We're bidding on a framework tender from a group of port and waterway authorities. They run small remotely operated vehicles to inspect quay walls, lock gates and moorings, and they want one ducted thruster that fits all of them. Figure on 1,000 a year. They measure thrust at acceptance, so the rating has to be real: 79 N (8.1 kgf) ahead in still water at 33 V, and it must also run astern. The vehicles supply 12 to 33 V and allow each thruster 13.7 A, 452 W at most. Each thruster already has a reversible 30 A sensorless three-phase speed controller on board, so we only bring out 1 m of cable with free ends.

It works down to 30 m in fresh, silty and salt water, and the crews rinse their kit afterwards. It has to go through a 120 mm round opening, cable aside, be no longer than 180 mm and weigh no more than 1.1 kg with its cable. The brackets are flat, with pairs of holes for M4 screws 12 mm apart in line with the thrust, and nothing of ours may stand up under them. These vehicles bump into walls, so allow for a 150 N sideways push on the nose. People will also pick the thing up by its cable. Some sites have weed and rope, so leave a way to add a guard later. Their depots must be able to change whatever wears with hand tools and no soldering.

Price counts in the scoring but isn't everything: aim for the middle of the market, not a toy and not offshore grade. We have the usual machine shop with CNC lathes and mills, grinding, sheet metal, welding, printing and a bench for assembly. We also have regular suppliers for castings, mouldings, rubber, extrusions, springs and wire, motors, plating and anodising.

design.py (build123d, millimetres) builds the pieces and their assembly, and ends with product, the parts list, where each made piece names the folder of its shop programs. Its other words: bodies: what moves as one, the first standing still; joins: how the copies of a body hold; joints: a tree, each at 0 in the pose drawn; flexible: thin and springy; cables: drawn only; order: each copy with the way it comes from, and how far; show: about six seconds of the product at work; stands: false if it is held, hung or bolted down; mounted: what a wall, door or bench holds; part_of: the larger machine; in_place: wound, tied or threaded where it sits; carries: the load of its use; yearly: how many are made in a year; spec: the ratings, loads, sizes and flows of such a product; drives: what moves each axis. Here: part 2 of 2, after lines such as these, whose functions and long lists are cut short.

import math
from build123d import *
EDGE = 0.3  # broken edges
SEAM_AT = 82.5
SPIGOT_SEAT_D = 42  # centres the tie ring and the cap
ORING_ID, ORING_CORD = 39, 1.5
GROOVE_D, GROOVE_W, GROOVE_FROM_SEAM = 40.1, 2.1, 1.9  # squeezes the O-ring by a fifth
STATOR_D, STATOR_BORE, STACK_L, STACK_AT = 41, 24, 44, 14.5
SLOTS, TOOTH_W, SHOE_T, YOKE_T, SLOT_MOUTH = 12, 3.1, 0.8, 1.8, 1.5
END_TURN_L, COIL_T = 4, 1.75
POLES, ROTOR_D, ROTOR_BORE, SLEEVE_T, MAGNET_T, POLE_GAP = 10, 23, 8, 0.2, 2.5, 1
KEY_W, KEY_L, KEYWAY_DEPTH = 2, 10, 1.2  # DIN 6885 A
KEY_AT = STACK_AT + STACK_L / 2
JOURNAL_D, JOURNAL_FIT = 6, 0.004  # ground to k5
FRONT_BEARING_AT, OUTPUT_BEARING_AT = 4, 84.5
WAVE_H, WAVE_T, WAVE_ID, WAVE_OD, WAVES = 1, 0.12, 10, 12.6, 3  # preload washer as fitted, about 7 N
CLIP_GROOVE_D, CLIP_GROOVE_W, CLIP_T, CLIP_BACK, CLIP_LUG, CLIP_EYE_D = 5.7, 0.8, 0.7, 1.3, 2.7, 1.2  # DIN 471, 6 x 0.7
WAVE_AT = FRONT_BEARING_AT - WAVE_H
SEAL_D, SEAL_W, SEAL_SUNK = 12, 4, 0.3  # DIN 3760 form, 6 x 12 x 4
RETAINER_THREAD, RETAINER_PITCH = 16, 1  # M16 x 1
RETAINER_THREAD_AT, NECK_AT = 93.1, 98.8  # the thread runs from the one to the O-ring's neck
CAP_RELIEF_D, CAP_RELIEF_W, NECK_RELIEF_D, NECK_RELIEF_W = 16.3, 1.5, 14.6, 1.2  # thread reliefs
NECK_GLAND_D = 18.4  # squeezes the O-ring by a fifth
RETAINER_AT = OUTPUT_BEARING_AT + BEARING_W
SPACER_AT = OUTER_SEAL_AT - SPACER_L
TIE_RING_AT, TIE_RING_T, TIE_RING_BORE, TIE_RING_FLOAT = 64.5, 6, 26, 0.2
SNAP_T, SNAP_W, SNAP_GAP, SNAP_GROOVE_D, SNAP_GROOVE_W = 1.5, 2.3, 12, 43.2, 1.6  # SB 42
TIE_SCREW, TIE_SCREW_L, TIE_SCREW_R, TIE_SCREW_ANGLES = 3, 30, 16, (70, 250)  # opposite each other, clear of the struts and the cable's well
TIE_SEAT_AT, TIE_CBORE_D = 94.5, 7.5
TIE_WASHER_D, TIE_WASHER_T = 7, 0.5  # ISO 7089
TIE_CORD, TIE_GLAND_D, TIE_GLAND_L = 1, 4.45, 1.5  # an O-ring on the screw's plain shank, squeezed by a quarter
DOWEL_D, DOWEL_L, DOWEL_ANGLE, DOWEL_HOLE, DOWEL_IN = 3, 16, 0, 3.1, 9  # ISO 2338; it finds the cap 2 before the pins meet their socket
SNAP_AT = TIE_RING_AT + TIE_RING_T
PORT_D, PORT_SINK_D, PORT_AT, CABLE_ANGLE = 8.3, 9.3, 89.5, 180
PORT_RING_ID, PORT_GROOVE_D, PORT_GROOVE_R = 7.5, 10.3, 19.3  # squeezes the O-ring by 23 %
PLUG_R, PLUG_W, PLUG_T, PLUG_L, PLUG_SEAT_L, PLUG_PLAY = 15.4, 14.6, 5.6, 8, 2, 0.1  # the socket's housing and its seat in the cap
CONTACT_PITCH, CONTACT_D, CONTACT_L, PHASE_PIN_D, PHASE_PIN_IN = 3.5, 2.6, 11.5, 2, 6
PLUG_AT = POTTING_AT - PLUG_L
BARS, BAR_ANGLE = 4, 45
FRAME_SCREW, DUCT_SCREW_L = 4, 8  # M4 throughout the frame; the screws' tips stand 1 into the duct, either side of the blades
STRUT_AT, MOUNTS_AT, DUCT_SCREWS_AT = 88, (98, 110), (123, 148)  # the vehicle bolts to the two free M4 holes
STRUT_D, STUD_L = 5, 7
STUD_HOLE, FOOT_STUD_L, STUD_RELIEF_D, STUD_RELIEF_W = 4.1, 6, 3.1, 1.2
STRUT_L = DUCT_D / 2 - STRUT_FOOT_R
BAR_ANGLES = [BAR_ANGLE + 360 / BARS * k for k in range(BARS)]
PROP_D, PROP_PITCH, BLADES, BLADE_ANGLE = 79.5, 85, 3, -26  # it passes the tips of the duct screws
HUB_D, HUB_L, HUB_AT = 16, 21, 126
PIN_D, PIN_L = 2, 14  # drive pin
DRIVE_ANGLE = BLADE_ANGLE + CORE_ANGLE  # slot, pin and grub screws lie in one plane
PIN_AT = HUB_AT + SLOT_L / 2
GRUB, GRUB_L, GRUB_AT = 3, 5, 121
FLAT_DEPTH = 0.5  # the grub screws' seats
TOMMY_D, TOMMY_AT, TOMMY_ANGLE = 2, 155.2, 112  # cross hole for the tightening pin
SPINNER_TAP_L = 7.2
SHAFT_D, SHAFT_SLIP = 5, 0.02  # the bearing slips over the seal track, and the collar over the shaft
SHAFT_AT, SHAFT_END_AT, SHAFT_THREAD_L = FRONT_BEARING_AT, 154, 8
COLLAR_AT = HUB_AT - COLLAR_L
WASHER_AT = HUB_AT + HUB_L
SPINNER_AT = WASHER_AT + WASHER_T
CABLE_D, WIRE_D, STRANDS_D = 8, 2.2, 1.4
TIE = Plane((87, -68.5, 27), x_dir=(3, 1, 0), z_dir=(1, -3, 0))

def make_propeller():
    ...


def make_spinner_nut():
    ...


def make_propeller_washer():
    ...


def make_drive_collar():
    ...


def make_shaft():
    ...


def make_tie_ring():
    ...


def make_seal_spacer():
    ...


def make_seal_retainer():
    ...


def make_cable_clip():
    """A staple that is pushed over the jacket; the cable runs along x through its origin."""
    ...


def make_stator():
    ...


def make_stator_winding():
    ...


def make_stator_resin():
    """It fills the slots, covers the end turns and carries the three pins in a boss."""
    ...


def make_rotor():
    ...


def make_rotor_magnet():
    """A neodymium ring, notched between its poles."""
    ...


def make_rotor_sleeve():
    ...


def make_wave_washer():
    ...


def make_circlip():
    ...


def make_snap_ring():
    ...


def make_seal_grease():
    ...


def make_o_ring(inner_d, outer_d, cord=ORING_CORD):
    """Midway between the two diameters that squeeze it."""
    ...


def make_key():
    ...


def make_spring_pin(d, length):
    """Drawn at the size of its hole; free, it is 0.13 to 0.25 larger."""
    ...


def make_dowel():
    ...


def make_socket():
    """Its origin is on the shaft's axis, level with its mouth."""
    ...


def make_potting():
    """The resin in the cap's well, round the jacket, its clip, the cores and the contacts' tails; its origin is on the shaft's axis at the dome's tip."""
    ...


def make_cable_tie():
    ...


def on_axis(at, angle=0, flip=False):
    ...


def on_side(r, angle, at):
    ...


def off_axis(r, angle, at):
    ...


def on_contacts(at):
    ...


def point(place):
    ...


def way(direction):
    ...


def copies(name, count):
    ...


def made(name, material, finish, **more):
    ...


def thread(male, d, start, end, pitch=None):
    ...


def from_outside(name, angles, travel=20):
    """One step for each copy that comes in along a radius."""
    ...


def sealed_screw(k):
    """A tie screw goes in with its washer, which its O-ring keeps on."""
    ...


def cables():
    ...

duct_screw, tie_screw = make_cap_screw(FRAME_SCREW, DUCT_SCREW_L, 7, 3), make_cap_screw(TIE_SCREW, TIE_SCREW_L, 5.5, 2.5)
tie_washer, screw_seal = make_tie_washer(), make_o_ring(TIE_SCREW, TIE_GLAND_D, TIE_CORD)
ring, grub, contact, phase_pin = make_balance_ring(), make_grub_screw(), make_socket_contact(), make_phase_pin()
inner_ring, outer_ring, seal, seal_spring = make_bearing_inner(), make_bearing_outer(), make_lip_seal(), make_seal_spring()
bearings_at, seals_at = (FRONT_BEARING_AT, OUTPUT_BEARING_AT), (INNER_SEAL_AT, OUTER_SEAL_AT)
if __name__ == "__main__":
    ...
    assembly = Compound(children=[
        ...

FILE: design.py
        on_side(PORT_GROOVE_R + GROOVE_W / 2, CABLE_ANGLE, PORT_AT) * make_o_ring(CABLE_D, PORT_GROOVE_D),  # Cable seal-1
        off_axis(PLUG_R, CABLE_ANGLE, PORT_AT) * make_cable_clip(),  # Cable clip-1
        on_axis(PLUG_AT) * make_socket(),  # Socket-1
        *[place * contact for place in on_contacts(PLUG_AT)],  # Socket contact
        on_axis(0) * make_potting(),  # Potting-1
        on_axis(TIE_RING_AT) * make_tie_ring(),  # Tie ring-1
        off_axis(TIE_SCREW_R, DOWEL_ANGLE, TIE_RING_AT) * make_dowel(),  # Dowel-1
        on_axis(SNAP_AT, CABLE_ANGLE) * make_snap_ring(),  # Snap ring-1
        *[off_axis(TIE_SCREW_R, angle, TIE_SEAT_AT + TIE_WASHER_T) * tie_screw for angle in TIE_SCREW_ANGLES],  # Tie screw
        *[off_axis(TIE_SCREW_R, angle, TIE_SEAT_AT) * tie_washer for angle in TIE_SCREW_ANGLES],  # Tie washer
        *[off_axis(TIE_SCREW_R, angle, TIE_SEAT_AT - TIE_GLAND_L / 2) * screw_seal for angle in TIE_SCREW_ANGLES],  # Screw seal
        on_axis(STACK_AT) * make_stator(),  # Stator-1
        on_axis(STACK_AT) * make_stator_winding(),  # Stator winding-1
        on_axis(STACK_AT) * make_stator_resin(),  # Stator resin-1
        *[place * phase_pin for place in on_contacts(STACK_AT + STACK_L + END_TURN_L)],  # Phase pin
        on_axis(WAVE_AT) * make_wave_washer(),  # Wave washer-1
        *[on_axis(at) * outer_ring for at in bearings_at],  # Bearing outer
        on_axis(RETAINER_AT) * make_seal_retainer(),  # Seal retainer-1
        on_axis(NECK_AT + ORING_CORD / 2 + EDGE) * make_o_ring(RETAINER_THREAD, NECK_GLAND_D),  # Retainer seal-1
        *[on_axis(at) * seal for at in seals_at],  # Lip seal
        *[on_axis(at) * seal_spring for at in seals_at],  # Seal spring
        on_axis(SPACER_AT) * make_seal_spacer(),  # Seal spacer-1
        on_axis(SPACER_AT) * make_seal_grease(),  # Seal grease-1
        TIE.location * make_cable_tie(),  # Cable tie-1
        on_axis(SHAFT_AT, DRIVE_ANGLE) * make_shaft(),  # Shaft-1
        on_side(ROTOR_BORE / 2 - KEYWAY_DEPTH, DRIVE_ANGLE, KEY_AT) * make_key(),  # Key-1
        on_axis(STACK_AT, DRIVE_ANGLE) * make_rotor(),  # Rotor-1
        on_axis(STACK_AT) * make_rotor_magnet(),  # Rotor magnet-1
        on_axis(STACK_AT) * make_rotor_sleeve(),  # Rotor sleeve-1
        on_axis(STACK_AT, flip=True) * ring,  # Balance ring-1
        on_axis(STACK_AT + STACK_L) * ring,  # Balance ring-2
        *[on_axis(at) * inner_ring for at in bearings_at],  # Bearing inner
        on_axis(RETAINER_AT) * make_circlip(),  # Circlip-1
        on_axis(COLLAR_AT, DRIVE_ANGLE) * make_drive_collar(),  # Drive collar-1
        *[on_side(SHAFT_D / 2 - FLAT_DEPTH + GRUB_L, DRIVE_ANGLE + turn, GRUB_AT) * grub for turn in (0, 180)],  # Grub screw
        on_side(-PIN_L / 2, DRIVE_ANGLE, PIN_AT) * make_spring_pin(PIN_D, PIN_L),  # Drive pin-1
        on_axis(HUB_AT, BLADE_ANGLE) * make_propeller(),  # Propeller-1
        on_axis(WASHER_AT) * make_propeller_washer(),  # Propeller washer-1
        on_axis(SPINNER_AT, TOMMY_ANGLE) * make_spinner_nut(),  # Spinner nut-1
    ])

ALLOY, ANODISED = "aluminium 6061-T6", "aluminium"
ROD = "stainless steel 316"  # cold drawn, yielding at 500 MPa or more
MOTOR = f"frameless brushless motor {STATOR_D} x {STACK_L}, {SLOTS} slots, {POLES} poles, 172 rpm/V, 33 V 452 W, class H encapsulated stator with phase pins, N42SH magnets"
SOCKET = f"3-pole power socket for {PHASE_PIN_D} mm pins at {CONTACT_PITCH} pitch, gold plated, 20 A"
LIP_SEAL = f"rotary shaft lip seal {JOURNAL_D} x {SEAL_D} x {SEAL_W} NBR, pressure lip, stainless spring"
LOCK_NUT = f"nylon-insert lock nut M{FRAME_SCREW} A4, ISO 10511"
REAR, FRONT = way((0, 0, 1)), way((0, 0, -1))
STATOR_SET = ["Stator-1", "Stator winding-1", "Stator resin-1", *copies("Phase pin", 3)]
ROTOR_SET = ["Rotor-1", "Rotor magnet-1", "Rotor sleeve-1"]
THRUST, PEAK = 79, 1.02  # newtons at 33 V; newton metres at 17.8 A in the windings

product = {
    "name": "KYI-5T ducted underwater thruster",
    "yearly": 1000,
    "pieces": {
        **made("End cap", ALLOY, ANODISED, threads=[thread(False, RETAINER_THREAD, NECK_AT - SEAM_AT, RETAINER_THREAD_AT - SEAM_AT, RETAINER_PITCH)]),
        **made("Shell", ALLOY, ANODISED),
        **made("Duct", ALLOY, ANODISED),
        **made("Bar", ALLOY, ANODISED),
        **made("Strut", ROD, "stainless steel", threads=[thread(True, FRAME_SCREW, -FOOT_STUD_L, -STUD_RELIEF_W), thread(True, FRAME_SCREW, STRUT_L + STUD_L, STRUT_L + STUD_RELIEF_W)]),
        **made("Tie ring", ALLOY, "aluminium"),
        **made("Cable clip", ROD, "stainless steel"),
        **made("Seal spacer", "acetal (POM)", "white plastic"),
        **made("Seal retainer", ALLOY, ANODISED, threads=[thread(True, RETAINER_THREAD, RETAINER_THREAD_AT - RETAINER_AT, NECK_AT - NECK_RELIEF_W - RETAINER_AT, RETAINER_PITCH)]),
        **made("Shaft", ROD, "stainless steel", threads=[thread(True, SHAFT_D, SHAFT_END_AT - SHAFT_AT, SHAFT_END_AT - SHAFT_AT - SHAFT_THREAD_L)]),
        **made("Balance ring", "brass C360", "brass"),
        **made("Drive collar", ALLOY, ANODISED),
        **made("Propeller", "PA6-GF30", "black plastic"),
        **made("Propeller washer", ALLOY, ANODISED),
        **made("Spinner nut", ALLOY, ANODISED, threads=[thread(False, SHAFT_D, 0, SPINNER_TAP_L)]),
        "Stator": {"bought": MOTOR, "material": "electrical steel M270-35A", "finish": "blackened steel", "grams": 155},
        "Stator winding": {"bought": MOTOR, "material": "copper", "finish": "copper", "grams": 71},  # 11.3 m of wire, which fills 42 % of the slots
        "Stator resin": {"bought": MOTOR, "material": "epoxy", "finish": "#39424a plastic", "grams": 17},
        "Phase pin": {"bought": MOTOR, "material": "brass", "finish": "gold", "grams": 0.25},
        "Rotor": {"bought": MOTOR, "material": "steel", "finish": "steel", "grams": 66},
        "Rotor magnet": {"bought": MOTOR, "material": "neodymium", "finish": "nickel", "grams": 47},
        "Rotor sleeve": {"bought": MOTOR, "material": "stainless steel 304", "finish": "stainless steel", "grams": 5},
        "Bearing outer": {"bought": "BEARING 686"},
        "Bearing inner": {"bought": "BEARING 686"},
        "Wave washer": {"bought": f"bearing preload wave washer {WAVE_ID} x {WAVE_OD} x {WAVE_T}, free height 1.5", "material": "spring steel", "finish": "blackened steel", "grams": 0.05, "flexible": True},
        "Circlip": {"bought": f"circlip DIN 471, {JOURNAL_D} x {CLIP_T}", "material": "spring steel", "finish": "blackened steel", "grams": 0.1, "flexible": True},
        "Snap ring": {"bought": f"snap ring for bores SB {SPIGOT_SEAT_D}, {SNAP_W} x {SNAP_T}", "material": "spring steel", "finish": "blackened steel", "grams": 3.1, "flexible": True},
        "Key": {"bought": f"parallel key DIN 6885 A {KEY_W} x {KEY_W} x {KEY_L}", "material": "steel C45", "finish": "steel", "grams": 0.3},
        "Lip seal": {"bought": LIP_SEAL, "material": "rubber NBR", "finish": "black rubber", "grams": 0.5},
        "Seal spring": {"bought": LIP_SEAL, "material": "stainless steel 316", "finish": "stainless steel", "grams": 0.05},
        "O-ring": {"bought": f"ORING {ORING_ID}x{ORING_CORD}", "material": "rubber NBR"},
        "Cable seal": {"bought": f"ORING {PORT_RING_ID}x{ORING_CORD}", "material": "rubber NBR"},
        "Retainer seal": {"bought": f"ORING {RETAINER_THREAD}x{ORING_CORD}", "material": "rubber NBR"},
        "Screw seal": {"bought": f"ORING {TIE_SCREW}x{TIE_CORD}", "material": "rubber NBR"},
        "Seal grease": {"bought": "waterproof marine grease", "material": "grease", "finish": "#3f7fb5 plastic", "grams": 0.1},
        "Potting": {"bought": "two-part polyurethane cable potting resin", "material": "polyurethane resin", "finish": "black plastic", "grams": 1.7},
        "Socket": {"bought": SOCKET, "material": "PA6-GF30", "finish": "#e0b020 plastic", "grams": 0.6},
        "Socket contact": {"bought": SOCKET, "material": "brass", "finish": "gold", "grams": 0.3},
        "Cable tie": {"bought": "nylon cable tie 3.6 x 100", "material": "PA6", "finish": "#dfe2e8 plastic", "grams": 0.4},
        "Dowel": {"bought": f"ISO2338 {DOWEL_D}x{DOWEL_L}"},
        "Drive pin": {"bought": f"spring pin ISO 8750 {PIN_D} x {PIN_L}", "material": "stainless steel 316", "finish": "stainless steel", "grams": 0.2},
        "Tie screw": {"bought": f"ISO4762 M{TIE_SCREW}x{TIE_SCREW_L}", "material": "stainless steel 316", "finish": "stainless steel"},
        "Tie washer": {"bought": f"ISO7089 M{TIE_SCREW}", "material": "stainless steel 316", "finish": "stainless steel"},
        "Grub screw": {"bought": f"ISO4026 M{GRUB}x{GRUB_L}", "material": "stainless steel 316", "finish": "stainless steel"},
        "Duct screw": {"bought": f"ISO4762 M{FRAME_SCREW}x{DUCT_SCREW_L}", "material": "stainless steel 316", "finish": "stainless steel"},
        "Lock nut": {"bought": LOCK_NUT, "material": "stainless steel 316", "finish": "stainless steel", "grams": 0.9, "threads": [thread(False, FRAME_SCREW, 0, 3.2)]},
        "Nut insert": {"bought": LOCK_NUT, "material": "PA6", "finish": "#23245c plastic", "grams": 0.02},
    },
    "bodies": {
        "frame": ["End cap-1"],
        "rotor": ["Shaft-1", "Key-1", *ROTOR_SET, *copies("Balance ring", 2), *copies("Bearing inner", 2), "Circlip-1",
                  "Drive collar-1", *copies("Grub screw", 2), "Drive pin-1", "Propeller-1", "Propeller washer-1", "Spinner nut-1"],
    },
    # The wetted threads are set with thread locker, which keeps sea water out of them; the retainer's thread lies dry behind its O-ring.
    # Tightening torques: struts and lock nuts 1 N m (1.25 kN at most, 195 MPa under a strut's shoulder), tie screws and spinner 0.8 N m, seal retainer 3 N m.
    "joins": [
        ["Stator-1", "Shell-1", "glue"],
        ["Rotor-1", "Shaft-1", "glue"],
        *[[ring, "Shaft-1", "glue"] for ring in copies("Balance ring", 2)],
        *[[ring, "Shaft-1", "press"] for ring in copies("Bearing inner", 2)],
        *[[seal, "Seal retainer-1", "press"] for seal in copies("Lip seal", 2)],
        *[[strut, "End cap-1", "glue"] for strut in copies("Strut", BARS)],
        ["Dowel-1", "Tie ring-1", "press"],
        ["Drive pin-1", "Shaft-1", "press"],
        *[["Potting-1", held, "glue"] for held in ("End cap-1", "Cable clip-1", "Socket-1")],
    ],
    "joints": [{"name": "propeller", "type": "hinge", "on": "frame", "moves": "rotor", "at": point((0, 0, OUTPUT_BEARING_AT)), "axis": REAR}],
    # Direct drive, by a controller whose timing is set between 0 and 15 degrees: 0.82 N m from 13.7 A at 33 V, and 1.02 with 17.8 A in the windings while it runs up.
    # The motor's heat leaves through the shell: at full load the winding runs about 25 K over the water.
    "drives": [{"joint": "propeller", "by": ["Stator-1", "Rotor-1"], "rated": 0.82, "peak": PEAK, "speed": 4050 * 6, "brake": False}],
    # One rail: 12 to 33 V, 13.7 A at most, from the vehicle's battery through its isolator (the stop), a 20 A fuse and a reversible
    # 30 A sensorless controller. Its three phases reach the stator by the 1 m polyurethane cable, 3 x 1.5 mm2 (black, red, white), whose cores
    # are soldered into a 20 A socket in the cap; the stator's three pins plug into it as the shell goes on. The pod holds no board, brake, encoder or sensor.
    "cables": cables(),
    "order": [
        {"put": ["End cap-1"]},
        *from_outside("Cable seal", [CABLE_ANGLE]),
        {"put": ["Cable clip-1"], "from": FRONT, "travel": 30},  # over the jacket, once the cable is through its seal and its cores stand in the well's mouth
        {"put": ["Socket-1", *copies("Socket contact", 3)], "from": FRONT, "travel": 15},  # soldered to the cores there, then laid into its seat
        {"put": ["Potting-1"], "in_place": "poured"},  # beside the socket, over the cable's aramid cord and the tinned ends of its cores
        {"put": ["O-ring-1"], "from": FRONT, "travel": 20},
        {"put": ["Bearing inner-2", "Bearing outer-2"], "from": REAR, "travel": 25},
        {"group": "rotor", "steps": [
            {"put": ["Shaft-1"]},
            {"put": ["Balance ring-2"], "from": FRONT, "travel": 65},
            *from_outside("Key", [DRIVE_ANGLE]),
            {"put": ROTOR_SET, "from": FRONT, "travel": 60},
            {"put": ["Balance ring-1"], "from": FRONT, "travel": 20},
            {"put": ["Bearing inner-1", "Bearing outer-1"], "from": FRONT, "travel": 15}]},
        {"put": ["@rotor"], "from": FRONT, "travel": 95},  # pressed to its shoulder, with a tube behind the inner ring
        {"put": ["Circlip-1"], "from": REAR, "travel": 75},
        {"group": "retainer", "steps": [
            {"put": ["Seal retainer-1"]},
            {"put": ["Lip seal-1", "Seal spring-1"], "from": REAR, "travel": 15},
            {"put": ["Seal spacer-1"], "from": REAR, "travel": 15},
            {"put": ["Seal grease-1"], "from": REAR, "travel": 15},
            {"put": ["Lip seal-2", "Seal spring-2"], "from": REAR, "travel": 15},
            {"put": ["Retainer seal-1"], "from": FRONT, "travel": 15}]},
        {"put": ["@retainer"], "from": REAR, "travel": 70},
        {"group": "shell", "steps": [
            {"put": ["Shell-1"]},
            {"put": ["Wave washer-1"], "from": REAR, "travel": 85},  # a dab of grease keeps it in its seat
            {"put": STATOR_SET, "from": REAR, "travel": 80},
            {"group": "tie ring", "steps": [
                {"put": ["Tie ring-1"]},
                {"put": ["Dowel-1"], "from": REAR, "travel": 15}]},
            {"put": ["@tie ring"], "from": REAR, "travel": 25},
            {"put": ["Snap ring-1"], "from": REAR, "travel": 20}]},
        {"put": ["@shell"], "from": FRONT, "travel": 85},  # the front balance ring guides it, then spigot, dowel, pins and bearing enter in turn; the screws' holes vent it
        *[step for k in (1, 2) for step in sealed_screw(k)],
        {"put": ["Drive collar-1"], "from": REAR, "travel": 45},
        *from_outside("Grub screw", [DRIVE_ANGLE, DRIVE_ANGLE + 180]),
        *from_outside("Drive pin", [DRIVE_ANGLE]),
        *from_outside("Strut", BAR_ANGLES),  # each is run in by a self-releasing stud driver; the bond in its socket then holds it against the lock nut
        *from_outside("Bar", BAR_ANGLES),
        *[{**step, "put": [*step["put"], insert]} for step, insert in zip(from_outside("Lock nut", BAR_ANGLES), copies("Nut insert", BARS))],
        {"put": ["Duct-1"], "from": REAR, "travel": 55},
        *from_outside("Duct screw", [angle for angle in BAR_ANGLES for _ in DUCT_SCREWS_AT]),
        {"put": ["Propeller-1"], "from": REAR, "travel": 45},
        {"put": ["Propeller washer-1"], "from": REAR, "travel": 20},
        {"put": ["Spinner nut-1"], "from": REAR, "travel": 20},
        {"put": ["Cable tie-1"], "in_place": "tied"},
    ],
    "show": [{"move": {"propeller": -360}, "seconds": 1.5}, {"move": {"propeller": -1800}, "seconds": 2.5, "steady": True}, {"move": {"propeller": 0}, "seconds": 2.5}],
    "carries": [{"on": ["Propeller-1"], "newtons": THRUST, "way": FRONT}],
    "stands": False, "mounted": ["Bar-1", "Bar-2"], "part_of": "underwater vehicle",
    "spec": {
        "grams": 876,
        "volts": 33, "watts": 452, "ip": 68,
        "loads": [{"joint": "propeller", "newton_metres": PEAK}, {"in": "Shell-1", "bar": 3}],
        "mates": [[bar, f"M{FRAME_SCREW}"] for bar in copies("Bar", BARS)],
    },
}
